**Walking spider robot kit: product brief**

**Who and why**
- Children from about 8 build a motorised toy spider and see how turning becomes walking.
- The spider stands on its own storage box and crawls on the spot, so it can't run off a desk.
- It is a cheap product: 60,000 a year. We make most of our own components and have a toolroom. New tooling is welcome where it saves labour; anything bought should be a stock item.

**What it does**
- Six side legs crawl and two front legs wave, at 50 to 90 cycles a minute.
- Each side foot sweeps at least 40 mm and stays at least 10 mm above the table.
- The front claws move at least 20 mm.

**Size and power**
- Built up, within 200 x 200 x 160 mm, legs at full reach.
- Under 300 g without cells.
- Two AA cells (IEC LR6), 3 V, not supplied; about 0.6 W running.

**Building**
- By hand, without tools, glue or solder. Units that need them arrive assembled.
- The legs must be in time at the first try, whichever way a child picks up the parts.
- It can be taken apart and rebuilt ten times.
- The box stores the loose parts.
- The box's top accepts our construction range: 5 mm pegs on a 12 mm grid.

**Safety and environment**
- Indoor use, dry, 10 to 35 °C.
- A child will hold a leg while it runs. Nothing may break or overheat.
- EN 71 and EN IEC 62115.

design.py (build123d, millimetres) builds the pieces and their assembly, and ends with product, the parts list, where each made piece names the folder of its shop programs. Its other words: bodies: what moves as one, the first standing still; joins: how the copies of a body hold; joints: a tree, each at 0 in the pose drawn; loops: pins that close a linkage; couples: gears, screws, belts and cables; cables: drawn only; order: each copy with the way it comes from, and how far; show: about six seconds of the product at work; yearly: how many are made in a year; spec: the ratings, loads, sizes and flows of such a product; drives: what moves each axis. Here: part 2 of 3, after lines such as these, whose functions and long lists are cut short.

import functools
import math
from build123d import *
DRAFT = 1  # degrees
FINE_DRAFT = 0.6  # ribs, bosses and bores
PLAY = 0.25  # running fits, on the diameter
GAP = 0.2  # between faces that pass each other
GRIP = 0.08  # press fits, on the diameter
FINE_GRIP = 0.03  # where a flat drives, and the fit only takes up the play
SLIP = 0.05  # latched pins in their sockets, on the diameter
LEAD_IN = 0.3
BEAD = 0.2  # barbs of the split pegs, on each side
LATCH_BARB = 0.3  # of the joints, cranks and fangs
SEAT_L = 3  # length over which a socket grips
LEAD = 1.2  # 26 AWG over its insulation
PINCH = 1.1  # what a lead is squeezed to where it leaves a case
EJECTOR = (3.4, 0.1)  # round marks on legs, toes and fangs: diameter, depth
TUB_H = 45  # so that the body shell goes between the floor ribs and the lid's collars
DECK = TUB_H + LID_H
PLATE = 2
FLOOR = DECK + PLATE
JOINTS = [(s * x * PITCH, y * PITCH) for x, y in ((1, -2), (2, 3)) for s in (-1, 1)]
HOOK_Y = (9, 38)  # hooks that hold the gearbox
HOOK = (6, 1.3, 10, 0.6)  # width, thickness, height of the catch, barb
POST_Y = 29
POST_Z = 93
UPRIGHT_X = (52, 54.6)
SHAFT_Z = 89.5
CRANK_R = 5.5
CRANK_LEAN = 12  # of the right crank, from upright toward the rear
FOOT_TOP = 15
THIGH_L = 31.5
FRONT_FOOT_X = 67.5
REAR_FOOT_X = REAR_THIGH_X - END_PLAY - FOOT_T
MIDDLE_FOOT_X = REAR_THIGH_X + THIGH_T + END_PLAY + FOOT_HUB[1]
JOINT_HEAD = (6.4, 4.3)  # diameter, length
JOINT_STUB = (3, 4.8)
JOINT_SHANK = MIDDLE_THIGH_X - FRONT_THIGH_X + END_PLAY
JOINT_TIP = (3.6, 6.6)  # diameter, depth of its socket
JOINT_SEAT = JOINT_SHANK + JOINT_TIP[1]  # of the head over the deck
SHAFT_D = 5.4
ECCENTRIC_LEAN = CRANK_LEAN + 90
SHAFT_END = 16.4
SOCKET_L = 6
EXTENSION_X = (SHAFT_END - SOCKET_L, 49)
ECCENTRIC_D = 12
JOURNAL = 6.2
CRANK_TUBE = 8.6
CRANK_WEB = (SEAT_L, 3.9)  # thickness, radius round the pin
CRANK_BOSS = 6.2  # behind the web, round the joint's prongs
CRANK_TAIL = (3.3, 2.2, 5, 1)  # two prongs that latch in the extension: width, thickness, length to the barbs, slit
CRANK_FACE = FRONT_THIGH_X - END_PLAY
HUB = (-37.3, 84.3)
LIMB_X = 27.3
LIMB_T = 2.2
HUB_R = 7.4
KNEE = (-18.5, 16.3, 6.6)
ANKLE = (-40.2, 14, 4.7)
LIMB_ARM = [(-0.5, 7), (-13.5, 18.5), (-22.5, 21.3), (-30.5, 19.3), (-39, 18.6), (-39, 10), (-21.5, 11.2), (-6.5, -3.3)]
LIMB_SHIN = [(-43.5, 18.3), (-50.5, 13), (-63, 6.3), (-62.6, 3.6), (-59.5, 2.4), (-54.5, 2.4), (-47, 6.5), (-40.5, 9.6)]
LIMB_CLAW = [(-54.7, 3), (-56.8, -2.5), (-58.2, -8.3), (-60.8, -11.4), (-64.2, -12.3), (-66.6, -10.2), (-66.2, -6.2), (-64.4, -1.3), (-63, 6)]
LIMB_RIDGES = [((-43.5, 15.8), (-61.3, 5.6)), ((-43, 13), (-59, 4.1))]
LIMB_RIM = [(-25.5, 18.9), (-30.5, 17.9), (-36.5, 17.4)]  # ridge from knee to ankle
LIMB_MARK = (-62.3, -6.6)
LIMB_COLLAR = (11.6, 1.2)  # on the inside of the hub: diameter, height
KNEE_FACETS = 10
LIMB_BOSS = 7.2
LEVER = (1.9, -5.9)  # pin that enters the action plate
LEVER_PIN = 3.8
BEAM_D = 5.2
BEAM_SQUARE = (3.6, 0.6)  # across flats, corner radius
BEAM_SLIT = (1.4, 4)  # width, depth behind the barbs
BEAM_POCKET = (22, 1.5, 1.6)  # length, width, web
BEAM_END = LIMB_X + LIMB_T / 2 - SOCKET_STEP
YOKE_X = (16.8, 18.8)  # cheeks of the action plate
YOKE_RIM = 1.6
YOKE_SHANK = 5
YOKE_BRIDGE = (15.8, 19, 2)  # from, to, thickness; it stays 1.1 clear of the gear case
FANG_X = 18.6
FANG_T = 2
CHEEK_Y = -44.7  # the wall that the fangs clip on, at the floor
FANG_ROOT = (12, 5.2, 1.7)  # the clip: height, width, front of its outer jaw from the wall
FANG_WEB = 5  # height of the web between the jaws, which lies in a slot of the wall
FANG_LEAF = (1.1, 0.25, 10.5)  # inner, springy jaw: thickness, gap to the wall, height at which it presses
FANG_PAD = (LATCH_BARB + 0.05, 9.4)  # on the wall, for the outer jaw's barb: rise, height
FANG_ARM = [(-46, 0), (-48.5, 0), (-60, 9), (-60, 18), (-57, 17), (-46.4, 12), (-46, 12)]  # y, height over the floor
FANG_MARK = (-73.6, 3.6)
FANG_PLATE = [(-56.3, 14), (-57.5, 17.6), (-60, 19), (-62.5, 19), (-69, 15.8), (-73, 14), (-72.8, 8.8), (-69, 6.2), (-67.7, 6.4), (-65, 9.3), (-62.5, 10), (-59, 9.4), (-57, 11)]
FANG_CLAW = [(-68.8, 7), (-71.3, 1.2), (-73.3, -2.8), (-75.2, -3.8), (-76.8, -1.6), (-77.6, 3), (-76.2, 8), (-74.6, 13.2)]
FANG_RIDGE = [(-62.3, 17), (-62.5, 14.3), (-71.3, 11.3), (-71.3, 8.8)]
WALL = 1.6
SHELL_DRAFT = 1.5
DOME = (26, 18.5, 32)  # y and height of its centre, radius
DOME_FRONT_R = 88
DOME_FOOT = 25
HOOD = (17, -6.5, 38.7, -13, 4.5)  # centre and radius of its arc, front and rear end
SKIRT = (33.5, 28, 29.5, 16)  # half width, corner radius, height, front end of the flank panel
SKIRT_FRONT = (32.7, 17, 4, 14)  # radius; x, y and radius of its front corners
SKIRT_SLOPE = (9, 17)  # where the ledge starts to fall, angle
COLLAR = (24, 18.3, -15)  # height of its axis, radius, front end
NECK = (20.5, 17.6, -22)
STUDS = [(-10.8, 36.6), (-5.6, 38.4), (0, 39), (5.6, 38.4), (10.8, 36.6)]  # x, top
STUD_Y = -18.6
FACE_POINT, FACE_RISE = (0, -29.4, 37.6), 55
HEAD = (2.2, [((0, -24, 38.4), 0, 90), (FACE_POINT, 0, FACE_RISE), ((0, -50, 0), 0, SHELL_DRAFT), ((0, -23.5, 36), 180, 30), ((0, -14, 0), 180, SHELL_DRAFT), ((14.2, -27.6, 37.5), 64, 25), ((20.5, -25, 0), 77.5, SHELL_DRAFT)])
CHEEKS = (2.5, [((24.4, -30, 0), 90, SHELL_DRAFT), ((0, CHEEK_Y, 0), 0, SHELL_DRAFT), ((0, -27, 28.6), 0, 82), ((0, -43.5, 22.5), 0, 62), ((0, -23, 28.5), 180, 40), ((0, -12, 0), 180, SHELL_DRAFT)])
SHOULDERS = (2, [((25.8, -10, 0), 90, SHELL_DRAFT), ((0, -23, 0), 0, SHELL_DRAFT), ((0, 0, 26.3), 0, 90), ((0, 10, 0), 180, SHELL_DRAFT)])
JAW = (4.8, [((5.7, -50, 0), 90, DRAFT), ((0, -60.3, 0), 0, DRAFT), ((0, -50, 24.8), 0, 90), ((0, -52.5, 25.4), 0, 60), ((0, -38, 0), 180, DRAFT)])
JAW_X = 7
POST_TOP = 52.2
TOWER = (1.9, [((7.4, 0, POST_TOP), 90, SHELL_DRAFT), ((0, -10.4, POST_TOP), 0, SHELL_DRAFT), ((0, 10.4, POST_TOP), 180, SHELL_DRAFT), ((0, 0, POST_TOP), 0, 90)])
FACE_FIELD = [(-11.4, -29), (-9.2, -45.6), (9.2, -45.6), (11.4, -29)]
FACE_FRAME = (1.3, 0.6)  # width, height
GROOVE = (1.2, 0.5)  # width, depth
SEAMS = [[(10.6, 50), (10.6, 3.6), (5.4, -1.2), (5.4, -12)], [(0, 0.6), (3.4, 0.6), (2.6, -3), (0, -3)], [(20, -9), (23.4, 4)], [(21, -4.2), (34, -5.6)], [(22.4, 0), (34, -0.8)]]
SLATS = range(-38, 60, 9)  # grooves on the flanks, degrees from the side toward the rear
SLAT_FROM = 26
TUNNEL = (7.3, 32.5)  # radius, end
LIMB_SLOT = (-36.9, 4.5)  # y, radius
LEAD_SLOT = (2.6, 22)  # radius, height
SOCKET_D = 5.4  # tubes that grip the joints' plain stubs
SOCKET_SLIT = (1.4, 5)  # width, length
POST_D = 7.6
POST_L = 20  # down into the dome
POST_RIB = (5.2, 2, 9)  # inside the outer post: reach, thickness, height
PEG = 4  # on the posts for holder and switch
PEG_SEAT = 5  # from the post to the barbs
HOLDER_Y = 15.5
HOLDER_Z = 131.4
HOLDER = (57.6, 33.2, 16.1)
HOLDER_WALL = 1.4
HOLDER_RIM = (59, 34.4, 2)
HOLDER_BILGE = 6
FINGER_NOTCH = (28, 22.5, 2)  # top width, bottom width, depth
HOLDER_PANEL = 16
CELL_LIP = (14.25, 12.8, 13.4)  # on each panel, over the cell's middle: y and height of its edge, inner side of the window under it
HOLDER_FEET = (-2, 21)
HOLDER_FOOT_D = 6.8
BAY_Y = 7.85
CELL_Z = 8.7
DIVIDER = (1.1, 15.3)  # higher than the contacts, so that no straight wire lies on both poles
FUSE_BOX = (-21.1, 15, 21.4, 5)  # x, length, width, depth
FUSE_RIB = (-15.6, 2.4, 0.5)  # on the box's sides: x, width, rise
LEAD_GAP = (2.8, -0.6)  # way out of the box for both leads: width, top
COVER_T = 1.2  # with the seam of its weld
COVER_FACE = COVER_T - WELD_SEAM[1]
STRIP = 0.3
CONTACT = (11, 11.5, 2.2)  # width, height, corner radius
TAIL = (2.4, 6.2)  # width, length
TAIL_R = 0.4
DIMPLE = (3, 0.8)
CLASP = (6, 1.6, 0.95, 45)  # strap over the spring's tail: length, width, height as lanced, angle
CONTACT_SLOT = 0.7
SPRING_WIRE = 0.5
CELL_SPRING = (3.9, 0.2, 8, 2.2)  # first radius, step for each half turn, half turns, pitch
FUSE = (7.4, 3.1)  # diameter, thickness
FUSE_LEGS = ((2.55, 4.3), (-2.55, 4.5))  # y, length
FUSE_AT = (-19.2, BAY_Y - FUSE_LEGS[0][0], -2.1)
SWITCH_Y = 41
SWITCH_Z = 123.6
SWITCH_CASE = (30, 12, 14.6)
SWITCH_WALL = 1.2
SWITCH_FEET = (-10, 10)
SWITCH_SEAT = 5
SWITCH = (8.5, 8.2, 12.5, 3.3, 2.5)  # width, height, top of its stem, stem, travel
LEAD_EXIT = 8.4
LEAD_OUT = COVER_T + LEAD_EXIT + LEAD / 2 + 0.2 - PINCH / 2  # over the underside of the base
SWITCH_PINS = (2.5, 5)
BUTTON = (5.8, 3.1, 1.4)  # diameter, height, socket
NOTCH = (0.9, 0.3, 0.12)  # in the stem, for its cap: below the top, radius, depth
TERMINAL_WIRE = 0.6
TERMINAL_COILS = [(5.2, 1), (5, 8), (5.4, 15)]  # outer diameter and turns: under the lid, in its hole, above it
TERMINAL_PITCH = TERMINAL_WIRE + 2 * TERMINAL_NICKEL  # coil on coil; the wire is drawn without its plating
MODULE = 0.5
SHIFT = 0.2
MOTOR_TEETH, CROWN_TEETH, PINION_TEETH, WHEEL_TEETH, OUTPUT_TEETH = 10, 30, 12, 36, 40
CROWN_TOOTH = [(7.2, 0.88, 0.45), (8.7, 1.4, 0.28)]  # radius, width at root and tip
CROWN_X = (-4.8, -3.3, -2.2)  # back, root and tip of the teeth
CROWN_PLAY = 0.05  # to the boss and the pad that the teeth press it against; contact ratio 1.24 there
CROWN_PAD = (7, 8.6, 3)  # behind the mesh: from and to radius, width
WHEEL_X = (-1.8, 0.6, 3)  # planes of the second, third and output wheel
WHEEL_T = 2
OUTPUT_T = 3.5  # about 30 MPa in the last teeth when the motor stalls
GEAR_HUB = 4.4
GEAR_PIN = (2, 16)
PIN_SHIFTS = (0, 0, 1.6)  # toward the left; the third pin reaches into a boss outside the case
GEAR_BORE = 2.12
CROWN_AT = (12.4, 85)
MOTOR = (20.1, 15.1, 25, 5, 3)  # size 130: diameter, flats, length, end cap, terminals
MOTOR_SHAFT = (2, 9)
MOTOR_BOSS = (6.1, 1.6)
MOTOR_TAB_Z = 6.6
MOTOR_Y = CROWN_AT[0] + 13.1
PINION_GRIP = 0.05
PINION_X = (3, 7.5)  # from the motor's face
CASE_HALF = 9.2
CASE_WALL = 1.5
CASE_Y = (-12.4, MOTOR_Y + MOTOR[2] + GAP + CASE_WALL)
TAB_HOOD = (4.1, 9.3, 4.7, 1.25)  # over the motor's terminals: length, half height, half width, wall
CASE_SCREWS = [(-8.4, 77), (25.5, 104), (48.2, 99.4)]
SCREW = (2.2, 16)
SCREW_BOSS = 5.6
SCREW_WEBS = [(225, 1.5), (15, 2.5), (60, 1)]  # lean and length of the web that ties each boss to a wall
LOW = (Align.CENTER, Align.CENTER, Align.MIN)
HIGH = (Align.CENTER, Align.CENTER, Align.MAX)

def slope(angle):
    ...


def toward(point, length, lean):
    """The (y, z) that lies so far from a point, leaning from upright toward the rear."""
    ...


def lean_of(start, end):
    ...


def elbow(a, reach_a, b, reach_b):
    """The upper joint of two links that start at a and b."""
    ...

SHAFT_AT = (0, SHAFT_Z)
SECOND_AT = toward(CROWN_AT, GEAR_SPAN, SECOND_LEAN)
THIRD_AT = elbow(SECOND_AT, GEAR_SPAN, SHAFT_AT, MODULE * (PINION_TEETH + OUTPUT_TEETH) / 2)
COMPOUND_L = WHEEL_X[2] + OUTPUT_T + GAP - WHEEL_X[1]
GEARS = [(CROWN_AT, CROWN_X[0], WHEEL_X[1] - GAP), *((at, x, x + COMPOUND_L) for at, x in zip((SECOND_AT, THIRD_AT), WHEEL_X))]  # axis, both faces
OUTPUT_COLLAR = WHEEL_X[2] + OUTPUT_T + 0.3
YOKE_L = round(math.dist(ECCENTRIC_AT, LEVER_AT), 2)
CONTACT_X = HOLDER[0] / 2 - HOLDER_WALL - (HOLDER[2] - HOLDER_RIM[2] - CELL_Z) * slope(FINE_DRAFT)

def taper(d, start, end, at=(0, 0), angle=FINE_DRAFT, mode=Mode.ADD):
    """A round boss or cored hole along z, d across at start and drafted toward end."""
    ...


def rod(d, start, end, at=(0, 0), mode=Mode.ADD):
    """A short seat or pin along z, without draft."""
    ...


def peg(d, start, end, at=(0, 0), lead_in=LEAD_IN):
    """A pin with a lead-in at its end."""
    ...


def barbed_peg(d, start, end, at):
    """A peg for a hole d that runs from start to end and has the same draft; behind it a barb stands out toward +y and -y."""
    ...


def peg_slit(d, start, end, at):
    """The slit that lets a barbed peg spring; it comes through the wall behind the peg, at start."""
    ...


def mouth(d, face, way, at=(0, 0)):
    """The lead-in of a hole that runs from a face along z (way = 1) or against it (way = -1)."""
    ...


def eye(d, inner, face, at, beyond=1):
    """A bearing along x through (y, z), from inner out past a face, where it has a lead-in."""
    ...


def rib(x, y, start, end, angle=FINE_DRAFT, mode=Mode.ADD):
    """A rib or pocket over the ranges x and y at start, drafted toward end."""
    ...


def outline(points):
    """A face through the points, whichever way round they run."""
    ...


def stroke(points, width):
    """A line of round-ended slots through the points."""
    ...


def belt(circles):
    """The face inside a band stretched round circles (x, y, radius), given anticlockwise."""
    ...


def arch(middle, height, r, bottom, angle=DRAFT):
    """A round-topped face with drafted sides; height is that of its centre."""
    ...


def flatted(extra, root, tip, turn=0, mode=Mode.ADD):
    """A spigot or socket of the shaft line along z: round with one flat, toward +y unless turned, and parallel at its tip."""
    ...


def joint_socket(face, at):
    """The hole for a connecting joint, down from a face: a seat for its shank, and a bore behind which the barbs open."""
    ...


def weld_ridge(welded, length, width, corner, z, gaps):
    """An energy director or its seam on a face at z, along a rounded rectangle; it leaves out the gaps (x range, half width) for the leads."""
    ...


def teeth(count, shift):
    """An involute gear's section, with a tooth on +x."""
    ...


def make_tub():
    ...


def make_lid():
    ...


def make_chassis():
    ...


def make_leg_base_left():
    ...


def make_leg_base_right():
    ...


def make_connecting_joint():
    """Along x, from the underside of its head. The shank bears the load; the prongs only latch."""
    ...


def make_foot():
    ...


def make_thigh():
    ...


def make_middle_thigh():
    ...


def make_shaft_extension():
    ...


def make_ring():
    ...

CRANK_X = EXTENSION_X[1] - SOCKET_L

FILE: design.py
def make_crank():
    collar, face = UPRIGHT_X[1] + 0.4 - CRANK_X, CRANK_FACE - CRANK_X
    web, boss, pin = face - CRANK_WEB[0], face - JOINT_TIP[1], (0, CRANK_R)
    width, thick, length, slit = CRANK_TAIL
    side, crest = width / 2, (width + SLIP) / 2 + LATCH_BARB
    with BuildPart() as crank:
        flatted(FINE_GRIP, SOCKET_L, 0, turn=90)
        chamfer(crank.edges().group_by(Axis.Z)[0], LEAD_IN)
        with BuildSketch(Plane.YZ):
            for s in (-1, 1):
                prong = [(slit / 2, 0), (side, 0), (side, -length), (crest, -length - 0.25), (crest, -length - 0.45), (side - 0.15, -length - 1.6), (slit / 2, -length - 1.6)]
                outline([(s * y, z) for y, z in prong])
        extrude(amount=thick / 2, both=True)
        taper(JOURNAL + 0.04, collar, SOCKET_L, angle=0.5)
        taper(CRANK_TUBE, web, collar)
        with BuildSketch(Plane.XY.offset(web)):
            add(belt([(0, 0, CRANK_TUBE / 2 + 0.3), (*pin, CRANK_WEB[1])]))
        extrude(amount=CRANK_WEB[0], taper=DRAFT)
        taper(CRANK_BOSS, web, boss, pin)
        taper(JOINT_TIP[0] + 2 * LATCH_BARB + 0.3, collar, boss, pin, mode=Mode.SUBTRACT)  # room for the joint's barbs
        taper(CRANK_TUBE - 4.8, face, collar + 1.6, mode=Mode.SUBTRACT)
        taper(JOURNAL - 3.4, collar + 1.6, SOCKET_L + 1, mode=Mode.SUBTRACT)
        joint_socket(face, pin)
    return crank.part


# Front legs, their drive, and the fangs


def make_front_leg_left():
    inner, step, (square, corner) = YOKE_X[1] + GAP - LIMB_X, BEAM_END - LIMB_X, BEAM_SQUARE
    with BuildPart() as leg:
        with BuildSketch():
            outline(LIMB_ARM)
        extrude(amount=LIMB_T)
        with BuildSketch(Plane.XY.offset(0.2)):
            with BuildLine():
                claw = Spline(*LIMB_CLAW)
                Line(claw @ 1, claw @ 0)
            make_face()
        extrude(amount=LIMB_T - 0.4, dir=(0, 0, 1))
        with BuildSketch(Plane.XY.offset(-0.2)) as shin:
            outline(LIMB_SHIN)
            fillet(shin.vertices(), 1)
        extrude(amount=LIMB_T + 0.4)
        with BuildSketch(Plane.XY.offset(-0.55)):
            for ridge in LIMB_RIDGES:
                stroke(ridge, 1.3)
        extrude(amount=LIMB_T + 1.1)
        with BuildSketch(Plane.XY.offset(-0.25)):
            stroke(LIMB_RIM, 1.2)
        extrude(amount=LIMB_T + 0.5)
        rod(EJECTOR[0], LIMB_T - 0.2 - EJECTOR[1], LIMB_T, LIMB_MARK, Mode.SUBTRACT)
        for (*at, r), proud in ((KNEE, 0.4), (ANKLE, 0.7), ((0, 0, HUB_R), 1)):
            taper(2 * r, LIMB_T / 2, LIMB_T + proud, at, 4)
            taper(2 * r, LIMB_T / 2, -proud, at, 4)
        with BuildSketch(Plane((*KNEE[:2], LIMB_T + 0.4))):
            RegularPolygon(KNEE[2] - 1.7, KNEE_FACETS)
        extrude(amount=1.4, taper=58)
        taper(2 * KNEE[2] - 4.6, -0.4, 1.4, KNEE[:2], 45, Mode.SUBTRACT)
        taper(2 * HUB_R - 2.6, LIMB_T + 1, LIMB_T, angle=10, mode=Mode.SUBTRACT)
        taper(LIMB_BOSS + 0.4, LIMB_T, LIMB_T + 0.8, angle=10)
        taper(LIMB_COLLAR[0], -1, -1 - LIMB_COLLAR[1], angle=4)
        taper(LIMB_COLLAR[0] - 2, -1 - LIMB_COLLAR[1], -1, angle=4, mode=Mode.SUBTRACT)
        taper(LIMB_BOSS + 0.2, -1, inner)
        with BuildSketch(Plane.XY.offset(LIMB_T / 2)):
            stroke([(0, 0), LEVER], LEVER_PIN + 0.3)  # arm behind the hub
        extrude(amount=inner - LIMB_T / 2, taper=FINE_DRAFT)
        peg(LEVER_PIN, inner, YOKE_X[0] - 0.6 - LIMB_X, LEVER, 0.6)
        with BuildSketch(Plane.XY.offset(step)) as seat:
            RectangleRounded(square, square, corner, rotation=45)
        extrude(amount=-SEAT_L, mode=Mode.SUBTRACT)
        extrude(Pos(0, 0, -SEAT_L) * seat.sketch, inner - step + SEAT_L, taper=-FINE_DRAFT, mode=Mode.SUBTRACT)
        extrude(Pos(0, 0, inner + 0.6) * -seat.face(), 0.6, taper=-45, mode=Mode.SUBTRACT)  # lead-in
        with BuildSketch(Plane.XY.offset(step)):
            RectangleRounded(square + 2 * BEAD + 0.3, square + 0.2, corner + 0.1, rotation=45)
        extrude(amount=LIMB_T + 1 - step, taper=-FINE_DRAFT, mode=Mode.SUBTRACT)
    return leg.part


def make_front_leg_right():
    with BuildPart() as leg:
        add(mirror(make_front_leg_left(), Plane.XY, mode=Mode.PRIVATE))
    return leg.part


def make_beam():
    (square, corner), (length, width, web) = BEAM_SQUARE, BEAM_POCKET
    half = (square + GRIP) / 2
    barb = [(BEAM_END, half - 0.05), (BEAM_END + BEAD + 0.1, square / 2 + BEAD), (BEAM_END + 1.2, half - 0.2)]
    with BuildPart() as beam:
        with BuildSketch(Plane.YZ):
            RectangleRounded(2 * half, 2 * half, corner + GRIP / 2)
        extrude(amount=BEAM_END, both=True)
        with BuildSketch(Plane.YZ):
            Circle(BEAM_D / 2)
        extrude(amount=YOKE_X[1] + GAP, both=True)
        chamfer(beam.edges().filter_by(GeomType.CIRCLE).filter_by(lambda e: e.radius > half), 0.2)
        for s in (-1, 1):
            with BuildSketch():
                outline([*[(s * x, y) for x, y in barb], *[(s * x, -y) for x, y in barb[::-1]]])
            extrude(amount=half - corner - 0.1, both=True)
            rib((s * (BEAM_END - BEAM_SLIT[1]), s * (BEAM_END + 2)), (-BEAM_SLIT[0] / 2, BEAM_SLIT[0] / 2), -BEAM_D, BEAM_D, 0, Mode.SUBTRACT)
            rib((-length / 2, length / 2), (-width / 2, width / 2), s * BEAM_D / 2, s * web / 2, DRAFT, Mode.SUBTRACT)
    return beam.part


def yoke_eyes(s, beyond=1):
    return [eye(d + PLAY, s * (YOKE_X[0] - 1), s * YOKE_X[1], (y, 0), beyond) for d, y in ((ECCENTRIC_D, 0), (LEVER_PIN, -YOKE_L))]


def make_action_plate():
    big, small = (ECCENTRIC_D + PLAY) / 2, (LEVER_PIN + PLAY) / 2
    reach, middle, half = big + YOKE_RIM + 1, sum(YOKE_X) / 2, (YOKE_X[1] - YOKE_X[0]) / 2
    with BuildPart() as cheek:
        with BuildSketch(Plane.YZ):
            add(belt([(-YOKE_L / 2, 0, YOKE_SHANK / 2 + 0.1), (0, 0, big + YOKE_RIM)]))
            stroke([(-YOKE_L, 0), (-YOKE_L / 2 + 1, 0)], YOKE_SHANK)
            with Locations((-YOKE_L, 0)):
                Circle(small + 1.2)
        extrude(amount=2 * half, both=True)
        with BuildSketch(Plane.XZ):
            edge = half - reach * slope(FINE_DRAFT)
            outline([(half, 0), (edge, reach), (-edge, reach), (-half, 0), (-edge, -reach), (edge, -reach)])
        extrude(amount=2 * YOKE_L, both=True, mode=Mode.INTERSECT)
    with BuildPart() as plate:
        with Locations((-middle, 0), (middle, 0)):
            add(cheek.part)
        with Locations((0, -(YOKE_BRIDGE[0] + YOKE_BRIDGE[1]) / 2)):
            Box(2 * middle, YOKE_BRIDGE[1] - YOKE_BRIDGE[0], YOKE_BRIDGE[2])
        add(yoke_eyes(-1) + yoke_eyes(1), mode=Mode.SUBTRACT)
    return plate.part


def on_cheek(points):
    """Points given behind the cheek's drafted front face, as places from its foot."""
    return [(u + z * slope(SHELL_DRAFT), z) for u, z in points]


def make_fang():
    """Its root is a clip astride the shell's wall: the inner leaf yields until the outer jaw's barb has passed the pad."""
    (height, width, front), (leaf, gap, press), (rise, pad) = FANG_ROOT, FANG_LEAF, FANG_PAD
    at_root = lambda points: [(y - CHEEK_Y, z) for y, z in points]
    jaw, crest, back = -rise - SLIP, LATCH_BARB - rise, WALL + gap + leaf
    with BuildPart() as fang:
        with BuildSketch():
            outline(at_root(FANG_ARM))
            outline([(0.2 - front, 0), (back - 0.3, 0), (back - 0.3, FANG_WEB), (0.2 - front, FANG_WEB)])
        extrude(amount=FANG_T / 2, both=True)
        with BuildSketch():
            with BuildLine():
                claw = Spline(*at_root(FANG_CLAW))
                Polyline(claw @ 1, at_root(FANG_PLATE)[4], claw @ 0)
            make_face()
        extrude(amount=FANG_T / 2 - 0.1, both=True)
        with BuildSketch() as plate:
            outline(at_root(FANG_PLATE))
            fillet(plate.vertices(), 0.8)
        extrude(amount=FANG_T / 2 + 0.4, both=True)
        with BuildSketch():
            stroke(at_root(FANG_RIDGE), 1.1)
        extrude(amount=FANG_T / 2 + 0.7, both=True)
        with BuildSketch():
            outline([(-front, 0), *on_cheek([(jaw, 0), (jaw, pad), (crest, pad + crest - jaw), (crest, pad + 0.8), (jaw - 0.4, height)]), (-front, height)])
            outline(on_cheek([(WALL + SLIP, 0), (back, 0), (back, height), (WALL + 0.5, height), (WALL - FINE_GRIP, press + 0.3), (WALL - FINE_GRIP, press - 0.3), (WALL + gap, press - 1.5), (WALL + gap, FANG_WEB)]))
        extrude(amount=width / 2, both=True, taper=0.5)
        rod(EJECTOR[0] - 0.6, FANG_T / 2 - 0.1 - EJECTOR[1], FANG_T, at_root([FANG_MARK])[0], Mode.SUBTRACT)
    return fang.part


# Body shell: each bulge is given at a depth under the skin, so that the same sizes make skin and room


def block(sizes, depth, x=0, y=0, bottom=-1):
    """A rounded block, symmetric about its middle plane."""
    radius, faces = sizes
    core = Solid.make_box(200, 200, 200, Plane((-100, -100, -10)))
    for (px, py, pz), heading, rise in faces:
        h, r = math.radians(heading), math.radians(rise)
        for s in (1, -1) if px else (1,):
            out = Vector(s * math.sin(h) * math.cos(r), -math.cos(h) * math.cos(r), math.sin(r))
            core = core.split(Plane(Vector(s * px, py, pz) - out * radius, z_dir=out), Keep.BOTTOM)
    return Pos(x, y) * core.offset_3d([], radius - depth).split(Plane.XY.offset(bottom), Keep.TOP)


def barrel(profile, height, bottom):
    """The part above bottom of a profile (radius, y) turned about a fore-and-aft axis."""
    whole = Solid.revolve(Rot(0, 90, 0) * profile.face(), 360, Axis.Y)
    return (Pos(0, 0, height) * whole).split(Plane.XY.offset(bottom), Keep.TOP)


def dome(depth, bottom):
    y, height, r = DOME
    hood_y, hood_r, hood_arc, front, rear = HOOD
    arcs = [((0, y), r, y, y + r), ((r - DOME_FRONT_R, y), DOME_FRONT_R, 0, y), ((hood_r, hood_y), hood_arc, front + depth, rear - depth)]
    bands = [Pos(*centre) * Face(Wire.make_circle(arc - depth)) & Face(Wire.make_polygon([(0, a), (50, a), (50, b), (0, b)])) for centre, arc, a, b in arcs]
    return barrel(bands[0] + bands[1] + bands[2], height, bottom)


def neck_ring(sizes, depth, nose):
    height, r, front = sizes
    r, front = r - depth, front + depth
    profile = Face(Wire.make_polygon([(0, 2), (0, nose + depth), (r - 4, nose + depth), (r - 1.2, front - 0.3), (r, front + 0.8), (r, 2)]))
    return barrel(profile, height, SHOULDERS[1][2][0][2] - 1 - depth)


def skirt(depth):
    (half, r, height, start), (front_r, x, y, corner) = SKIRT, SKIRT_FRONT
    lean = slope(SHELL_DRAFT)
    plan = belt([(0, DOME[0], front_r - depth + lean), (-x, y, corner - depth + lean), (x, y, corner - depth + lean)])
    front = Solid.extrude_taper(Pos(0, 0, -1) * plan, (0, 0, height + 0.6 - depth), SHELL_DRAFT)
    ledge = Plane((0, SKIRT_SLOPE[0], height - 0.4 - depth), z_dir=(0, -slope(SKIRT_SLOPE[1]), 1))
    front = front.split(ledge, Keep.BOTTOM)
    plan = belt([(sx * (half - r), DOME[0] + sy * (half - r), r - depth + lean) for sx, sy in ((1, 1), (-1, 1), (-1, -1), (1, -1))])
    drum = Solid.extrude_taper(Pos(0, 0, -1) * plan, (0, 0, height + 1 - depth), SHELL_DRAFT)
    drum = drum.fillet(max(1.4 - depth, 0.4), drum.edges().group_by(Axis.Z)[-1])
    return [front, drum.split(Plane((0, start + depth, 0), z_dir=(0, 1, -lean)), Keep.TOP)]


def passage(face, start, end):
    """A face (y, z) drawn out along x."""
    return Solid.extrude(Plane.YZ.offset(start) * face, (end - start, 0, 0))


SHELL_POSTS = [((x, HOLDER_Y), POST_TOP) for x in HOLDER_FEET] + [((x, SWITCH_Y), SWITCH_Z - FLOOR) for x in SWITCH_FEET]


def bulges(depth):
    return [
        *skirt(depth),
        block(SHOULDERS, depth),
        block(CHEEKS, depth),
        neck_ring(COLLAR, depth, COLLAR[2] - 0.6),
        neck_ring(NECK, depth, NECK[2] - 6),
        block(HEAD, depth),
        *(block(JAW, depth, s * JAW_X) for s in (-1, 1)),
        block(TOWER, depth, FUSE_BOX[0], HOLDER_Y, DOME_FOOT - 2 - depth),
    ]


@functools.cache
def shell_skin():
    y, _, r = DOME
    with BuildPart(mode=Mode.PRIVATE) as grooves:
        with BuildSketch():
            for seam in SEAMS:
                stroke(seam, GROOVE[0])
            for angle in SLATS:
                stroke([toward((0, y), reach, 90 - angle) for reach in (SLAT_FROM, r + 3)], GROOVE[0])
            mirror(about=Plane.YZ)
        extrude(amount=POST_TOP + 2)
        add(dome(GROOVE[1], DOME_FOOT - 1), mode=Mode.SUBTRACT)
    face = Plane(FACE_POINT, z_dir=(0, -1, slope(FACE_RISE)))
    with BuildPart(mode=Mode.PRIVATE) as face_field:
        with BuildSketch() as field:
            outline(FACE_FIELD)
            fillet(field.vertices(), 1.8)
        extrude(amount=POST_TOP)
        split(bisect_by=face.offset(-0.1))
    with BuildPart(mode=Mode.PRIVATE) as face_frame:
        with BuildSketch():
            add(field.sketch)
            offset(amount=FACE_FRAME[0] + FACE_POINT[2] * slope(DRAFT))
        extrude(amount=POST_TOP, taper=DRAFT)
        split(bisect_by=face.offset(FACE_FRAME[1]), keep=Keep.BOTTOM)
    with BuildPart(mode=Mode.PRIVATE) as tunnel:
        add(passage(arch(0, SHAFT_Z - FLOOR, TUNNEL[0], -1), -TUNNEL[1] - 1, TUNNEL[1] + 1))
        rib((-TUNNEL[1] - 0.5, TUNNEL[1] + 0.5), (-12, 12), -2, 30, SHELL_DRAFT, Mode.INTERSECT)
    with BuildPart(mode=Mode.PRIVATE) as skin:
        add(dome(0, DOME_FOOT))
        add(grooves.part, mode=Mode.SUBTRACT)
        for bulge in bulges(0):
            add(bulge)
        add(tunnel.part)
        add(face_frame.part)
        add(face_field.part, mode=Mode.SUBTRACT)
        for x, top in STUDS:
            rib((x - 1.8, x + 1.8), (STUD_Y - 1.3, STUD_Y + 1.3), top - 4.5, top, 3)
        for at, top in SHELL_POSTS:
            taper(POST_D + 2 * POST_L * slope(DRAFT), top - POST_L, top, at, DRAFT)
            barbed_peg(PEG, top, top + PEG_SEAT, at)
        reach, thick, height = POST_RIB
        rib((HOLDER_FEET[1] - reach, HOLDER_FEET[1]), (HOLDER_Y - thick / 2, HOLDER_Y + thick / 2), POST_TOP - height, POST_TOP - 0.2, 2)
        rise, top = FANG_PAD
        pad = Face(Wire.make_polygon([(CHEEK_Y + u, z) for u, z in on_cheek([(-rise, -0.5), (-rise, top), (0.2, top + rise + 0.2), (0.2, -0.5)])]))
        reach = FANG_X + FANG_ROOT[1] / 2
        add(passage(pad, -reach, reach))  # it shows on both sides of the head
        split(bisect_by=Plane.XY)
    return skin.part


@functools.cache
def shell_room():
    """The inside of the shell with its slots, which are all open at the rim."""
    seat, bore, (slit_w, slit_l) = JOINT_SEAT + JOINT_HEAD[1] - PLATE + GAP, JOINT_STUB[0] - GRIP, SOCKET_SLIT
    with BuildPart(mode=Mode.PRIVATE) as sockets:
        for at in JOINTS:
            taper(SOCKET_D + 0.8, seat + 40, seat, at, 0.5)
            rod(bore, seat, seat + JOINT_STUB[1], at, Mode.SUBTRACT)
            mouth(bore, seat, 1, at)
            taper(bore, seat + JOINT_STUB[1], seat + 40, at, 0.5, Mode.SUBTRACT)
            rib((at[0] - slit_w / 2, at[0] + slit_w / 2), (at[1] - SOCKET_D, at[1] + SOCKET_D), seat, seat + slit_l, mode=Mode.SUBTRACT)  # slit, so that the tube springs
    with BuildPart(mode=Mode.PRIVATE) as room:
        add(dome(WALL, DOME_FOOT - WALL - 0.5))
        for bulge in bulges(WALL):
            add(bulge)
        add(sockets.part, mode=Mode.SUBTRACT)
        add(passage(arch(0, SHAFT_Z - FLOOR, TUNNEL[0] - WALL, -1), -TUNNEL[1] - 3, TUNNEL[1] + 3))
        add(passage(arch(LIMB_SLOT[0], HUB[1] - FLOOR, LIMB_SLOT[1], -1), -LIMB_X, LIMB_X))
        add(Rot(0, 0, 90) * passage(arch(0, LEAD_SLOT[1], LEAD_SLOT[0], -1), DOME[0] + 25, DOME[0] + SKIRT[0] + 3))
        for s in (-1, 1):
            rib((s * (FANG_X - FANG_T / 2 - 0.1), s * (FANG_X + FANG_T / 2 + 0.1)), (CHEEK_Y - 1.5, CHEEK_Y + WALL + 1.5), -1, FANG_WEB + 0.1)
    return room.part


def post_cores(bottom=0):
    """The hollow of each post, with the slit of its peg."""
    cores, d = [], POST_D + 0.7 - 2 * WALL
    for at, top in SHELL_POSTS:
        with BuildPart(mode=Mode.PRIVATE) as core:
            rod(d, bottom, top - 16, at)
            taper(d, top - 16, top - WALL, at, DRAFT)
            add(peg_slit(PEG, top - WALL, top + PEG_SEAT, at))
        cores.append(core.part)
    return cores


def make_body_shell():
    with BuildPart() as shell:
        add(shell_skin())
        add(shell_room(), mode=Mode.SUBTRACT)
        add(post_cores(), mode=Mode.SUBTRACT)
    return shell.part


# Battery holder and its contacts


def trough(depth):
    """The holder's body under its rim, at a depth under its outside."""
    length, width, height = HOLDER
    top = height - HOLDER_RIM[2]
    with BuildPart(mode=Mode.PRIVATE) as body:
        extra = HOLDER_RIM[2] * bool(depth)
        spread = extra * slope(FINE_DRAFT) - depth
        rib((-length / 2 - spread, length / 2 + spread), (-width / 2 - spread, width / 2 + spread), top + extra, depth)
        fillet(body.edges().filter_by(Axis.X).group_by(Axis.Z)[0], HOLDER_BILGE - depth)
    return body.part


TAILS = [(s, y) for s in (-1, 1) for y in (-BAY_Y, BAY_Y)]
SEAT_Z = CELL_Z - CONTACT[1] / 2 - 0.05  # of the contacts


def tail_slot(s, y):
    """The opening in the floor through which a contact's tail goes."""
    wall, half = CONTACT_X + 0.1, TAIL[0] / 2 + TAIL_R + 0.1
    with BuildPart(mode=Mode.PRIVATE) as slot:
        rib((s * (wall - 1.1), s * wall), (y - half, y + half), -FUSE_BOX[3], SEAT_Z, 0.5)
    return slot.part


def lip_window(s):
    """The opening in the bilge through which the underside of a cell's lip is formed; it also lets the panel spring."""
    (edge, height, inner), wall = CELL_LIP, HOLDER[1] / 2 - HOLDER_WALL + 0.25
    with BuildPart(mode=Mode.PRIVATE) as window:
        with BuildSketch(Plane.YZ):
            outline([(s * y, z) for y, z in [(inner, -1), (wall + 1, -1), (wall + 1, height - wall - 1 + edge), (edge, height), (inner, height)]])
        extrude(amount=HOLDER_PANEL, both=True)
        panel = (-HOLDER_PANEL / 2, HOLDER_PANEL / 2)
        rib(panel, (s * inner, s * wall), -1, height + 1, mode=Mode.INTERSECT)
        rib(panel, (s * inner, s * (wall + 2)), -1, HOLDER_BILGE - 1)  # the panel ends blunt, where the bilge begins
    return window.part


def barb_windows(x):
    """Room for a peg's barbs, on both sides of the divider."""
    with BuildPart(mode=Mode.PRIVATE) as windows:
        taper(PEG + 4 * BEAD, POST_TOP + FLOOR - HOLDER_Z + PEG_SEAT, HOLDER_WALL + 0.1, (x, 0), -0.5)
        Box(HOLDER[0], DIVIDER[0] + 0.25, HOLDER[2], mode=Mode.SUBTRACT)
    return windows.part


def make_battery_holder():
    length, width, height = HOLDER
    box_x, box_l, box_w, box_h = FUSE_BOX
    foot, slot_top = POST_TOP + FLOOR - HOLDER_Z, CELL_Z + CONTACT[1] / 2 - 1
    slot_x = CONTACT_X - CONTACT_SLOT
    with BuildPart() as fittings:
        rib((-slot_x + 0.5, slot_x - 0.5), (-DIVIDER[0] / 2 - 0.1, DIVIDER[0] / 2 + 0.1), HOLDER_WALL - 0.2, DIVIDER[1], 0.5)
        for s in (-1, 1):
            rib((s * slot_x, s * (slot_x - 1.25)), (-width / 2, width / 2), HOLDER_WALL - 0.2, slot_top, 0.5)
            for y in (-BAY_Y, BAY_Y):
                rib((s * length / 2, s * (slot_x - 3)), (y - CONTACT[0] / 2 + 0.8, y + CONTACT[0] / 2 - 0.8), height, SEAT_Z, mode=Mode.SUBTRACT)
            for y in (-1, 1):
                rib((s * (slot_x - 0.6), s * length / 2), (y * (BAY_Y + CONTACT[0] / 2 + 0.05), y * (width / 2 + 1)), HOLDER_WALL - 0.2, slot_top, 0.5)
            rib((s * (slot_x - 0.6), s * length / 2), (-width / 2, width / 2), HOLDER_WALL - 0.2, SEAT_Z)
        edge = BAY_Y - CONTACT[0] / 2 - 0.05
        rib((-length / 2, 1.1 - slot_x), (-edge, edge), HOLDER_WALL - 0.2, height, 0.5)  # between the poles, up to the rim
        add(trough(HOLDER_WALL / 2), mode=Mode.INTERSECT)
    with BuildPart() as holder:
        add(trough(0))
        with BuildSketch(Plane.XY.offset(height - HOLDER_RIM[2])):
            RectangleRounded(*HOLDER_RIM[:2], 1)
        extrude(amount=HOLDER_RIM[2])
        rib((box_x - box_l / 2, box_x + box_l / 2), (-box_w / 2, box_w / 2), 0.5, -box_h)
        rib_x, rib_w, rise = FUSE_RIB
        rib((rib_x - rib_w / 2, rib_x + rib_w / 2), (-box_w / 2 - rise, box_w / 2 + rise), 0.5, -box_h)
        rib((box_x - box_l / 2 + HOLDER_WALL, box_x + box_l / 2 - HOLDER_WALL), (HOLDER_WALL - box_w / 2, box_w / 2 - HOLDER_WALL), -box_h, 0, mode=Mode.SUBTRACT)
        rib(HOLDER_FEET, (-0.65, 0.65), 0, foot + 1.2)
        for x in HOLDER_FEET:
            taper(HOLDER_FOOT_D, 0, foot, (x, 0))
        add(trough(HOLDER_WALL), mode=Mode.SUBTRACT)
        add(fittings.part)
        with BuildSketch(Plane.XZ):
            top, bottom, deep = FINGER_NOTCH
            outline([(-top / 2, height), (-bottom / 2, height - deep), (bottom / 2, height - deep), (top / 2, height)])
        extrude(amount=width, both=True, mode=Mode.SUBTRACT)
        for s in (-1, 1):
            (edge, crest, _), top, wall = CELL_LIP, height - FINGER_NOTCH[2], width / 2 - HOLDER_WALL + 0.2
            with BuildSketch(Plane.YZ):
                outline([(s * y, z) for y, z in [(wall, crest - 2), (edge, crest - 2), (edge, crest + 0.3), (wall - 0.3, top), (wall, top)]])
            extrude(amount=HOLDER_PANEL / 2 - 0.3, both=True)
            add(lip_window(s), mode=Mode.SUBTRACT)
            rib((-HOLDER_PANEL / 2, HOLDER_PANEL / 2), (s * (BAY_Y - 1.5), s * (BAY_Y + 1.5)), 0, HOLDER_WALL, 0, Mode.SUBTRACT)  # vents
        for x in HOLDER_FEET:
            taper(PEG, foot, foot + PEG_SEAT + 1.3, (x, 0), mode=Mode.SUBTRACT)
            mouth(PEG, foot, 1, (x, 0))
            add(barb_windows(x), mode=Mode.SUBTRACT)
        for s, y in TAILS:
            add(tail_slot(s, y), mode=Mode.SUBTRACT)
        rib((-length / 2 - 1, box_x), (-LEAD_GAP[0] / 2, LEAD_GAP[0] / 2), -box_h, LEAD_GAP[1], DRAFT, Mode.SUBTRACT)
    return holder.part


def fuse_cover(welded):
    """As moulded it has a ridge on its rim, which melts into a flat seam."""
    _, length, width, depth = FUSE_BOX
    with BuildPart(mode=Mode.PRIVATE) as cover:
        Box(length - 0.2, width - 0.2, COVER_FACE, align=LOW)
        with BuildSketch(Plane.XY.offset(COVER_FACE)):
            Rectangle(length - 2 * HOLDER_WALL - GAP, width - 2 * HOLDER_WALL - GAP)
            Rectangle(length - 2 * HOLDER_WALL - GAP - 2, width - 2 * HOLDER_WALL - GAP - 2, mode=Mode.SUBTRACT)
        extrude(amount=1)
        half = LEAD_GAP[0] / 2 - GAP
        rib((0.1 - length / 2, 2 - length / 2), (-half, half), COVER_FACE, COVER_T + depth + LEAD_GAP[1] - PINCH)  # tongue that grips the leads
        add(weld_ridge(welded, length - HOLDER_WALL - 0.1, width - HOLDER_WALL - 0.1, 0.7, COVER_FACE, [((-length, 0), LEAD_GAP[0] / 2)]))
    return cover.part


def make_fuse_cover():
    with BuildPart() as cover:
        add(fuse_cover(welded=True))
    return cover.part


def dimple(x):
    """The embossed seat of a cell's plus pole."""
    d, high = DIMPLE
    taper(d + 2 * high, STRIP, STRIP + high, (x, 0), 45)
    taper(d + 2 * high, 0, high, (x, 0), 45, Mode.SUBTRACT)


def clasp(x, high):
    """The lanced strap that grips a spring's tail."""
    length, width, _, angle = CLASP
    across_it = Pos(x, 0) * Rot(0, 0, angle) * Rot(90, 0, 0)
    for z, mode in ((STRIP, Mode.ADD), (0, Mode.SUBTRACT)):
        hump = Face(Wire.make_polygon([(-length / 2, z), (length / 2, z), (length / 2 - high, z + high), (high - length / 2, z + high)]))
        extrude(across_it * hump, width / 2, both=True, mode=mode)

def contact(dimples=(), clasps=(), fitted=True):
    """A plate with a tail under each cell. As fitted, its strap is pressed down on the spring, which is then soldered, and its tails are folded under the holder's floor."""
    places, edge = [*dimples, *clasps], CONTACT[1] / 2
    fold = CELL_Z + 0.05 - TAIL_R
    end = fold if fitted else edge + TAIL[1]
    rest = TAIL[1] - (fold - edge) - math.pi / 2 * (TAIL_R + STRIP / 2)
    with BuildPart(mode=Mode.PRIVATE) as plate:
        with BuildSketch() as blank:
            RectangleRounded(CONTACT[0] + max(places) - min(places), *CONTACT[1:])
            with Locations(*[(x, -end / 2) for x in places]):
                Rectangle(TAIL[0], end)
            fillet(blank.vertices().filter_by(lambda v: abs(v.Y + edge) < 0.01 and min(abs(v.X - x) for x in places) < TAIL[0]), TAIL_R)
        extrude(amount=STRIP)
        for x in places if fitted else ():
            with BuildSketch(Plane.YZ.offset(x)):
                with Locations((-fold, STRIP + TAIL_R)):
                    Circle(TAIL_R + STRIP)
                    Circle(TAIL_R, mode=Mode.SUBTRACT)
                    Rectangle(1, 1, align=Align.MAX, mode=Mode.INTERSECT)
                with Locations((-fold - TAIL_R, STRIP + TAIL_R)):
                    Rectangle(STRIP, rest, align=(Align.MAX, Align.MIN))
            extrude(amount=TAIL[0] / 2, both=True)
        for x in dimples:
            dimple(x)
        for x in clasps:
            clasp(x, STRIP + SPRING_WIRE - 0.02 if fitted else CLASP[2])
    return plate.part


def make_plus_contact():
    with BuildPart() as plate:
        add(contact(dimples=[0]))
    return plate.part


def make_minus_contact():
    with BuildPart() as plate:
        add(contact(clasps=[0]))
    return plate.part


def make_bridge_contact():
    with BuildPart() as plate:
        add(contact([BAY_Y], [-BAY_Y]))
    return plate.part


SPRING_HOOK = 1.2  # radius from the tail into the first coil
SPRING_TAIL = (-2, CELL_SPRING[0] - SPRING_HOOK)


def make_cell_spring():
    first, step, count, pitch = CELL_SPRING
    with BuildPart() as spring:
        with BuildLine() as wire:
            Line((SPRING_TAIL[0], 0), (SPRING_TAIL[1], 0))
            end = TangentArc((SPRING_TAIL[1], 0), (first, SPRING_HOOK), tangent=(1, 0)) @ 1
            for k in range(count):
                way = (-1) ** k
                end = TangentArc(end, end + Vector(-2 * way * (first - k * step), 0, pitch / 2), tangent=(0, way, 0)) @ 1
        with BuildSketch(Plane.YZ.offset(SPRING_TAIL[0])):
            Circle(SPRING_WIRE / 2)
        sweep(path=wire.wire())
    return spring.part


def terminal_turns():
    """The radius of each half turn; a half turn of the mean radius leads from one run of coils to the next."""
    radii = []
    for d, turns in TERMINAL_COILS:
        r = (d - TERMINAL_WIRE) / 2
        radii += [(last + r) / 2 for last in radii[-1:]] + [r] * round(2 * turns)
    return radii


def make_spring_terminal():
    radii = terminal_turns()
    with BuildPart() as spring:
        with BuildLine() as wire:
            end = Vector(radii[0], 0)
            for k, r in enumerate(radii):
                way = (-1) ** k
                end = TangentArc(end, end + Vector(-2 * way * r, 0, TERMINAL_PITCH / 2), tangent=(0, way, 0)) @ 1
        with BuildSketch(Plane((radii[0], 0, 0), z_dir=(0, 1, 0))):
            Circle(TERMINAL_WIRE / 2)
        sweep(path=wire.wire())
    return spring.part


def make_fuse():
    d, thick = FUSE
    with BuildPart() as fuse:
        Cylinder(d / 2, thick)
        fillet(fuse.edges().filter_by(GeomType.CIRCLE), 1)
        for y, length in FUSE_LEGS:
            with Locations((-length / 2, y)):
                Cylinder(0.25, length, rotation=(0, 90, 0))
        y, length = FUSE_LEGS[0]
        tail = -FUSE_AT[2] - STRIP - 0.29
        rod(0.54, -0.27, tail + 0.27, (-length, y))  # this leg is cranked up and lies along the contact's tail
        with Locations((-length - 1.5, y, tail)):
            Cylinder(0.25, 3, rotation=(0, 90, 0))
    return fuse.part


# Switch


def make_switch_housing():
    length, width, height = SWITCH_CASE
    height -= COVER_T
    with BuildPart() as housing:
        for depth, mode in ((0, Mode.ADD), (SWITCH_WALL, Mode.SUBTRACT)):
            with BuildSketch():
                RectangleRounded(length - 2 * depth, width - 2 * depth, 2.2 - depth)
            body = extrude(amount=height - depth, taper=DRAFT, mode=Mode.PRIVATE).solid()
            add(body.fillet(1.6 - depth, body.edges().group_by(Axis.Z)[-1]), mode=mode)
        rod(BUTTON[0] + 1, 0, height, mode=Mode.SUBTRACT)
        add(passage(arch(0, LEAD_EXIT, LEAD / 2 + 0.2, -1), -length, length), mode=Mode.SUBTRACT)  # slots for the leads
    return housing.part


def switch_base(welded):
    """As moulded it has a ridge on its rim, which melts into a flat seam."""
    length, width, _ = SWITCH_CASE
    half, spigot = SWITCH[0] / 2 + 0.1, COVER_T + 0.5  # the spigot centres the housing before the ridge touches it
    with BuildPart(mode=Mode.PRIVATE) as base:
        with BuildSketch():
            RectangleRounded(length, width, 2.2)
        extrude(amount=COVER_FACE)
        with BuildSketch(Plane.XY.offset(COVER_FACE)):
            RectangleRounded(length - 2 * SWITCH_WALL - GAP, width - 2 * SWITCH_WALL - GAP, 1)
        extrude(amount=spigot - COVER_FACE)
        rib((-half - 1.4, half + 1.4), (-0.8, 0.8), COVER_T, SWITCH_SEAT + 2.5)
        rib((-half, half), (-2, 2), SWITCH_SEAT + 2.5, SWITCH_SEAT, 0, Mode.SUBTRACT)
        rib((1.2 - half, half - 1.2), (-2, 2), SWITCH_SEAT, spigot, mode=Mode.SUBTRACT)  # room to solder across both rows of pins
        for s, x in zip((-1, 1), SWITCH_FEET):
            taper(HOLDER_FOOT_D - 0.2, COVER_T, PEG_SEAT, (x, 0))
            taper(PEG, 0, PEG_SEAT, (x, 0), mode=Mode.SUBTRACT)
            mouth(PEG, 0, 1, (x, 0))
            rib((s * (length / 2 - 1.9), s * (length / 2 - 0.1)), (-0.7, 0.7), COVER_FACE, LEAD_OUT - PINCH / 2)  # tongue that grips a lead
        add(weld_ridge(welded, length - SWITCH_WALL, width - SWITCH_WALL, 2.2 - SWITCH_WALL / 2, COVER_FACE, [((-length, length), LEAD / 2 + 0.5)]))
    return base.part


def make_switch_base():
    with BuildPart() as base:
        add(switch_base(welded=True))
    return base.part


def notches(top, extra=0.0):
    """The two notches of the switch's stem, whose top is at top."""
    below, r, deep = NOTCH
    return [Pos(s * (SWITCH[3] / 2 + r - deep), 0, top - below) * Solid.make_cylinder(r + extra, SWITCH[3], Plane.XZ.offset(-SWITCH[3] / 2)) for s in (-1, 1)]


def make_switch_button():
    d, height, socket = BUTTON
    with BuildPart() as button:
        taper(d, 0, height, angle=DRAFT)
        fillet(button.edges().sort_by(Axis.Z)[-1], 0.8)
        with BuildSketch():
            RectangleRounded(SWITCH[3] - 2 * FINE_GRIP, SWITCH[3] - 2 * FINE_GRIP, 0.1)
        extrude(amount=socket, mode=Mode.SUBTRACT)
        add(notches(socket, -0.02))  # beads that snap into them
    return button.part


def make_switch_body():
    width, height, _, stem, travel = SWITCH
    with BuildPart() as body:
        Box(width, width, height, align=LOW)
        chamfer(body.faces().sort_by(Axis.Z)[-1].edges(), 0.3)
        with Locations((0, 0, height)):
            Box(stem + 0.2, stem + 0.2, 3, mode=Mode.SUBTRACT)
        with Locations((0, 0, height - 0.7)):
            Box(stem + 1.2, stem + 1.2, travel + 1.2, align=HIGH, mode=Mode.SUBTRACT)
        with GridLocations(*SWITCH_PINS, 3, 2):
            Box(0.6, 0.3, 3.3, align=HIGH)
    return body.part


def make_switch_stem():
    _, height, top, width, _ = SWITCH
    with BuildPart() as stem:
        with Locations((0, 0, height - 1.75)):
            Box(width + 1, width + 1, 1, align=LOW)
            Box(width, width, top - height + 1.75, align=LOW)
        chamfer(stem.faces().sort_by(Axis.Z)[-1].edges(), 0.3)
        add(notches(top), mode=Mode.SUBTRACT)
    return stem.part


# Gearbox; its pieces lie with y and z of the spider as their x and y


def case_outline(depth):
    """The side view of the gear case, about the output shaft."""
    front, rear = CASE_Y
    corner, wheel = 4, MODULE * (WHEEL_TEETH / 2 + 1 - SHIFT) + 0.5 + CASE_WALL
    circles = [(front + corner, FLOOR + corner, corner), (rear - 2.5, FLOOR + 2.5, 2.5), (*CASE_SCREWS[2], corner), (*THIRD_AT, wheel), (*SHAFT_AT, -front)]
    return belt([(y, z - SHAFT_Z, r - depth) for y, z, r in circles])


def case_half(s):
    """Left (s = 1) or right (s = -1) half, with the split on z = 0 and the outside up."""
    about_shaft = lambda at: (at[0], at[1] - SHAFT_Z)
    inside, axis = CASE_HALF - CASE_WALL, CROWN_AT[1] - SHAFT_Z
    with BuildPart(mode=Mode.PRIVATE) as half:
        extrude(case_outline(0), CASE_HALF, taper=FINE_DRAFT)
        fillet(half.edges().group_by(Axis.Z)[-1], 1)
        room = extrude(case_outline(CASE_WALL), inside, taper=FINE_DRAFT, mode=Mode.PRIVATE).solid()
        add(room.fillet(0.5, room.edges().group_by(Axis.Z)[-1]), mode=Mode.SUBTRACT)
        rib((MOTOR_Y - 1.5, MOTOR_Y), (FLOOR + 1 - SHAFT_Z, axis + MOTOR[0] / 2 + 1.6), inside, 0)  # cradle of the motor
        rib((MOTOR_Y - 1, MOTOR_Y + 17), (axis + MOTOR[0] / 2 + 0.1, axis + MOTOR[0] / 2 + 1.5), inside, 0)
        rib((MOTOR_Y - 1, CASE_Y[1] - 1), (FLOOR + 1 - SHAFT_Z, axis - MOTOR[0] / 2 - 0.05), inside, 0)
        with BuildSketch(Plane.YZ.offset(MOTOR_Y)):
            with Locations((axis, 0)):
                Circle(MOTOR_BOSS[0] / 2 + 0.05)
        extrude(amount=2, both=True, mode=Mode.SUBTRACT)
        length, high, wide, wall = TAB_HOOD
        rib((CASE_Y[1] - 1, CASE_Y[1] + length), (axis - high, axis + high), 0, wide, DRAFT)
        rib((CASE_Y[1] - CASE_WALL - 1, CASE_Y[1] + length - wall), (axis - high + wall, axis + high - wall), 0, wide - wall, DRAFT, Mode.SUBTRACT)
        with BuildSketch(Plane.YZ.offset(CASE_Y[1] + length)):
            with Locations((axis - MOTOR_TAB_Z, 0), (axis + MOTOR_TAB_Z, 0)):
                Circle(PINCH / 2)  # the halves grip the leads here
        extrude(amount=-wall - 0.5, mode=Mode.SUBTRACT)
        for (at, right, left), shift in zip(GEARS, PIN_SHIFTS):
            face = left + GAP if s > 0 else (CROWN_PLAY if at == CROWN_AT else GAP) - right
            taper(GEAR_HUB, inside, face, about_shaft(at))
            bore, floor = GEAR_PIN[0] + 0.06, GEAR_PIN[1] / 2 + s * shift + GAP * (s > 0)
            if floor > CASE_HALF - 1:
                taper(GEAR_HUB + 0.6, CASE_HALF, floor + 1.1, about_shaft(at))
            seat = max(floor - SEAT_L, face)
            rod(bore, seat, floor, about_shaft(at), Mode.SUBTRACT)
            taper(bore, seat, face - 0.1, about_shaft(at), -DRAFT, Mode.SUBTRACT)
        if s < 0:
            near, far, width = CROWN_PAD
            rib((CROWN_AT[0] + near, CROWN_AT[0] + far), (axis - width / 2, axis + width / 2), inside, CROWN_PLAY - CROWN_X[0])
        thrust, nose = OUTPUT_COLLAR + GAP if s > 0 else inside - 1, EXTENSION_X[0] - GAP
        taper(SHAFT_D + 3, inside, thrust)
        taper(SHAFT_D + 3, CASE_HALF, nose)
        rod(SHAFT_D + PLAY + 0.1, 0, nose, mode=Mode.SUBTRACT)
        mouth(SHAFT_D + PLAY + 0.1, thrust, 1)
        with BuildSketch(Plane((0, 0, inside), x_dir=(1, 0, 0))) as webs:
            for at, (lean, reach) in zip(map(about_shaft, CASE_SCREWS), SCREW_WEBS):
                stroke([at, toward(at, reach, lean)], SCREW_BOSS + 0.2)
        bosses = extrude(webs.sketch, -inside, taper=FINE_DRAFT, mode=Mode.PRIVATE)
        add(bosses & extrude(case_outline(CASE_WALL / 2), inside, mode=Mode.PRIVATE))
        for at in map(about_shaft, CASE_SCREWS):
            if s > 0:
                taper(SCREW[0] + 0.4, 0, CASE_HALF, at, mode=Mode.SUBTRACT)
            else:
                taper(0.8 * SCREW[0] + 0.06, 0, inside, at, 0.5, Mode.SUBTRACT)
                mouth(0.8 * SCREW[0], 0, 1, at)
        for y in HOOK_Y:
            ledge = FLOOR + HOOK[2] - SHAFT_Z - GAP
            rib((y - HOOK[0] / 2, y + HOOK[0] / 2), (ledge - 1.6, ledge), CASE_HALF, CASE_HALF + HOOK[3] + 0.2, 0)
    return half.part


def make_gear_case_left():
    with BuildPart() as case:
        add(case_half(1))
    return case.part


def make_gear_case_right():
    with BuildPart() as case:
        add(mirror(case_half(-1), Plane.XY, mode=Mode.PRIVATE))
    return case.part


def make_motor_pinion():
    with BuildPart() as pinion:
        extrude(teeth(MOTOR_TEETH, SHIFT), PINION_X[1] - PINION_X[0])
        rod(MOTOR_SHAFT[0] - PINION_GRIP, 0, PINION_X[1], mode=Mode.SUBTRACT)
    return pinion.part


def make_crown_gear():
    back, root, tip = (x - CROWN_X[0] for x in CROWN_X)
    with BuildPart() as tooth:
        for r, foot, land in CROWN_TOOTH:
            with BuildSketch(Plane.YZ.offset(r)):
                outline([(-foot / 2, root), (foot / 2, root), (land / 2, tip), (-land / 2, tip)])
        loft()
    with BuildPart() as gear:
        rod(2 * CROWN_TOOTH[1][0] + 0.3, back, root)
        with PolarLocations(0, CROWN_TEETH):
            add(tooth.part)
        extrude(Pos(0, 0, root) * teeth(PINION_TEETH, SHIFT), GEARS[0][2] - CROWN_X[1])
        rod(GEAR_BORE, back, GEAR_PIN[1], mode=Mode.SUBTRACT)
        mouth(GEAR_BORE, back, 1)
    return gear.part


def make_compound_gear():
    with BuildPart() as gear:
        extrude(teeth(WHEEL_TEETH, -SHIFT), WHEEL_T)
        extrude(Pos(0, 0, WHEEL_T) * teeth(PINION_TEETH, SHIFT), COMPOUND_L - WHEEL_T)
        rod(GEAR_BORE, 0, GEAR_PIN[1], mode=Mode.SUBTRACT)
        mouth(GEAR_BORE, 0, 1)
    return gear.part


def make_output_gear():
    with BuildPart() as gear:
        for s in (-1, 1):
            flatted(FINE_GRIP, s * EXTENSION_X[0], s * SHAFT_END)
        chamfer(gear.edges().group_by(Axis.Z)[0] + gear.edges().group_by(Axis.Z)[-1], LEAD_IN)
        taper(SHAFT_D + 0.36, WHEEL_X[2], -EXTENSION_X[0], angle=0.5)
        taper(SHAFT_D + 0.24, WHEEL_X[2], EXTENSION_X[0], angle=0.5)
        extrude(Pos(0, 0, WHEEL_X[2]) * teeth(OUTPUT_TEETH, -SHIFT), OUTPUT_T)
        taper(MODULE * OUTPUT_TEETH - 4.6, WHEEL_X[2] + OUTPUT_T, WHEEL_X[2] + WHEEL_T, angle=5, mode=Mode.SUBTRACT)  # leaves web and rim
        rod(SHAFT_D + 2, WHEEL_X[2], OUTPUT_COLLAR)
        for end in (-SHAFT_END, SHAFT_END):
            taper(2, end, 0, angle=0.5, mode=Mode.SUBTRACT)
    return gear.part


def make_gear_pin():
    with BuildPart() as pin:
        Cylinder(GEAR_PIN[0] / 2, GEAR_PIN[1], align=LOW)
        chamfer(pin.edges().filter_by(GeomType.CIRCLE), 0.2)
    return pin.part


def make_case_screw():
    d, length = SCREW
    with BuildPart() as screw:
        with BuildSketch(Plane.XZ):
            outline([(0, -length), (0.2, -length), (d / 2, 0.8 * d - length), (d / 2, 0), (2.1, 0), (2.1, 1.06), (1.4, 1.83), (0, 1.83)])
        revolve(axis=Axis.Z)
        with Locations((0, 0, 1.83)):
            with PolarLocations(0, 2, angular_range=180):
                Box(2.2, 0.5, 1, align=HIGH, mode=Mode.SUBTRACT)
    return screw.part


def make_motor():
    d, flats, length, cap, tabs = MOTOR
    with BuildPart() as motor:
        for less, top, amount in ((0, 0, length - cap), (1, cap - length, cap)):
            with BuildSketch(Plane.XY.offset(top)):
                Circle((d - less) / 2)
                Rectangle(d + 1, flats - less, mode=Mode.INTERSECT)
            extrude(amount=-amount)
        fillet(motor.faces().sort_by(Axis.Z)[-1].edges(), 0.9)
        rod(MOTOR_BOSS[0], 0, MOTOR_BOSS[1])
        rod(MOTOR_SHAFT[0] + 0.04, -2.6, MOTOR_BOSS[1], mode=Mode.SUBTRACT)
        rod(MOTOR_BOSS[0], -length, -length - tabs / 2)
        with Locations((-MOTOR_TAB_Z, 0, -length), (MOTOR_TAB_Z, 0, -length)):
            Box(0.4, 2, tabs, align=HIGH)
    return motor.part


def make_motor_shaft():
    with BuildPart() as shaft:
        rod(MOTOR_SHAFT[0], -2.5, MOTOR_SHAFT[1])
        chamfer(shaft.edges().group_by(Axis.Z)[-1], 0.2)
    return shaft.part


def make_capacitor():
    with BuildPart() as capacitor:
        Cylinder(2.2, 1.8)
        fillet(capacitor.edges().filter_by(GeomType.CIRCLE), 0.7)
        Cylinder(0.25, 2 * MOTOR_TAB_Z + 0.6, rotation=(0, 90, 0))
    return capacitor.part


# Places


def sideways(s, x, at, lean=0):
    """On the left (s = 1) or right (s = -1) side: z points outward, y leans from upright toward the rear."""
    up, out = Vector(0, *toward((0, 0), 1, lean)), Vector(s, 0, 0)
    return Plane((s * x, *at), x_dir=up.cross(out), z_dir=out).location


def meshing(driven_at, turn, count, driver_at, driver_count):
    """How far a pinion is turned when the wheel that it drives is turned so far."""
    line = 90 - lean_of(driven_at, driver_at)
    return line + 180 + 180 / driver_count - (turn - line) * count / driver_count


THIRD_TURN = meshing(SHAFT_AT, -ECCENTRIC_LEAN, OUTPUT_TEETH, THIRD_AT, PINION_TEETH)
SECOND_TURN = meshing(THIRD_AT, THIRD_TURN, WHEEL_TEETH, SECOND_AT, PINION_TEETH)
CROWN_TURN = meshing(SECOND_AT, SECOND_TURN, WHEEL_TEETH, CROWN_AT, PINION_TEETH)
PINION_TURN = 90 - CROWN_TURN * CROWN_TEETH / MOTOR_TEETH - 180 / MOTOR_TEETH
SIDES = {"right": -1, "left": 1}
CRANK_LEANS = {-1: CRANK_LEAN, 1: CRANK_LEAN + 180}
CRANK_PINS = {s: toward(SHAFT_AT, CRANK_R, lean) for s, lean in CRANK_LEANS.items()}
FRONT_POST, REAR_POST = (-POST_Y, POST_Z), (POST_Y, POST_Z)
LEGS = [  # name, side, the foot's plane and pivot, its top joint, the thigh's far end
    (f"{side} {name}", s, x, pivot, elbow(pivot, FOOT_TOP, anchor, THIGH_L), anchor)
    for side, s in SIDES.items()
    for name, x, pivot, anchor in (("front", FRONT_FOOT_X, FRONT_POST, CRANK_PINS[s]), ("rear", REAR_FOOT_X, REAR_POST, CRANK_PINS[s]), ("middle", MIDDLE_FOOT_X, CRANK_PINS[s], FRONT_POST))
]
THIGHS = ["Thigh-1", "Thigh-2", "Middle thigh-1", "Thigh-3", "Thigh-4", "Middle thigh-2"]
MOTOR_PLACE = Plane((0, MOTOR_Y, CROWN_AT[1]), x_dir=(0, 0, 1), z_dir=(0, -1, 0)).location
HOLDER_PLACE = Pos(0, HOLDER_Y, HOLDER_Z)
SWITCH_PLACE = Pos(0, SWITCH_Y, SWITCH_Z)


def on_end_wall(s, y):
    """A contact's place against the holder's left (s = 1) or right (s = -1) end wall."""
    return HOLDER_PLACE * Plane((s * CONTACT_X, y, CELL_Z), x_dir=(0, -s, 0), z_dir=(-s, 0, slope(FINE_DRAFT))).location


if __name__ == "__main__":
    joint, extension, ring, crank = make_connecting_joint(), make_shaft_extension(), make_ring(), make_crank()
    foot, thigh, middle_thigh, fang, compound_gear = make_foot(), make_thigh(), make_middle_thigh(), make_fang(), make_compound_gear()
    gear_pin, screw, cell_spring, terminal = make_gear_pin(), make_case_screw(), make_cell_spring(), make_spring_terminal()
    upright = Rot(0, -90, 0)
    under_clasp = Rot(0, 0, CLASP[3] + 90) * Pos(0, -SPRING_HOOK, STRIP + SPRING_WIRE / 2)
    assembly = Compound(children=[
        Pos(0, 0, 0) * make_tub(),  # Tub-1
        Pos(0, 0, TUB_H) * make_lid(),  # Lid-1
        Pos(0, 0, DECK) * make_chassis(),  # Chassis-1
        Pos(0, 0, DECK) * make_leg_base_right(),  # Leg base right-1
        Pos(0, 0, DECK) * make_leg_base_left(),  # Leg base left-1
        *[Pos(*at, DECK + JOINT_SEAT) * upright * joint for at in JOINTS],  # Connecting joint
        *[sideways(s, CRANK_FACE + JOINT_SHANK, at) * upright * joint for s, at in CRANK_PINS.items()],  # Connecting joint
        sideways(1, 0, SHAFT_AT) * make_gear_case_right(),  # Gear case right-1
        sideways(1, 0, SHAFT_AT) * make_gear_case_left(),  # Gear case left-1
        *[sideways(1, CASE_HALF, at) * screw for at in CASE_SCREWS],  # Case screw
        *[sideways(1, shift - GEAR_PIN[1] / 2, at) * gear_pin for (at, _, _), shift in zip(GEARS, PIN_SHIFTS)],  # Gear pin
        MOTOR_PLACE * make_motor(),  # Motor-1
        MOTOR_PLACE * make_motor_shaft(),  # Motor shaft-1
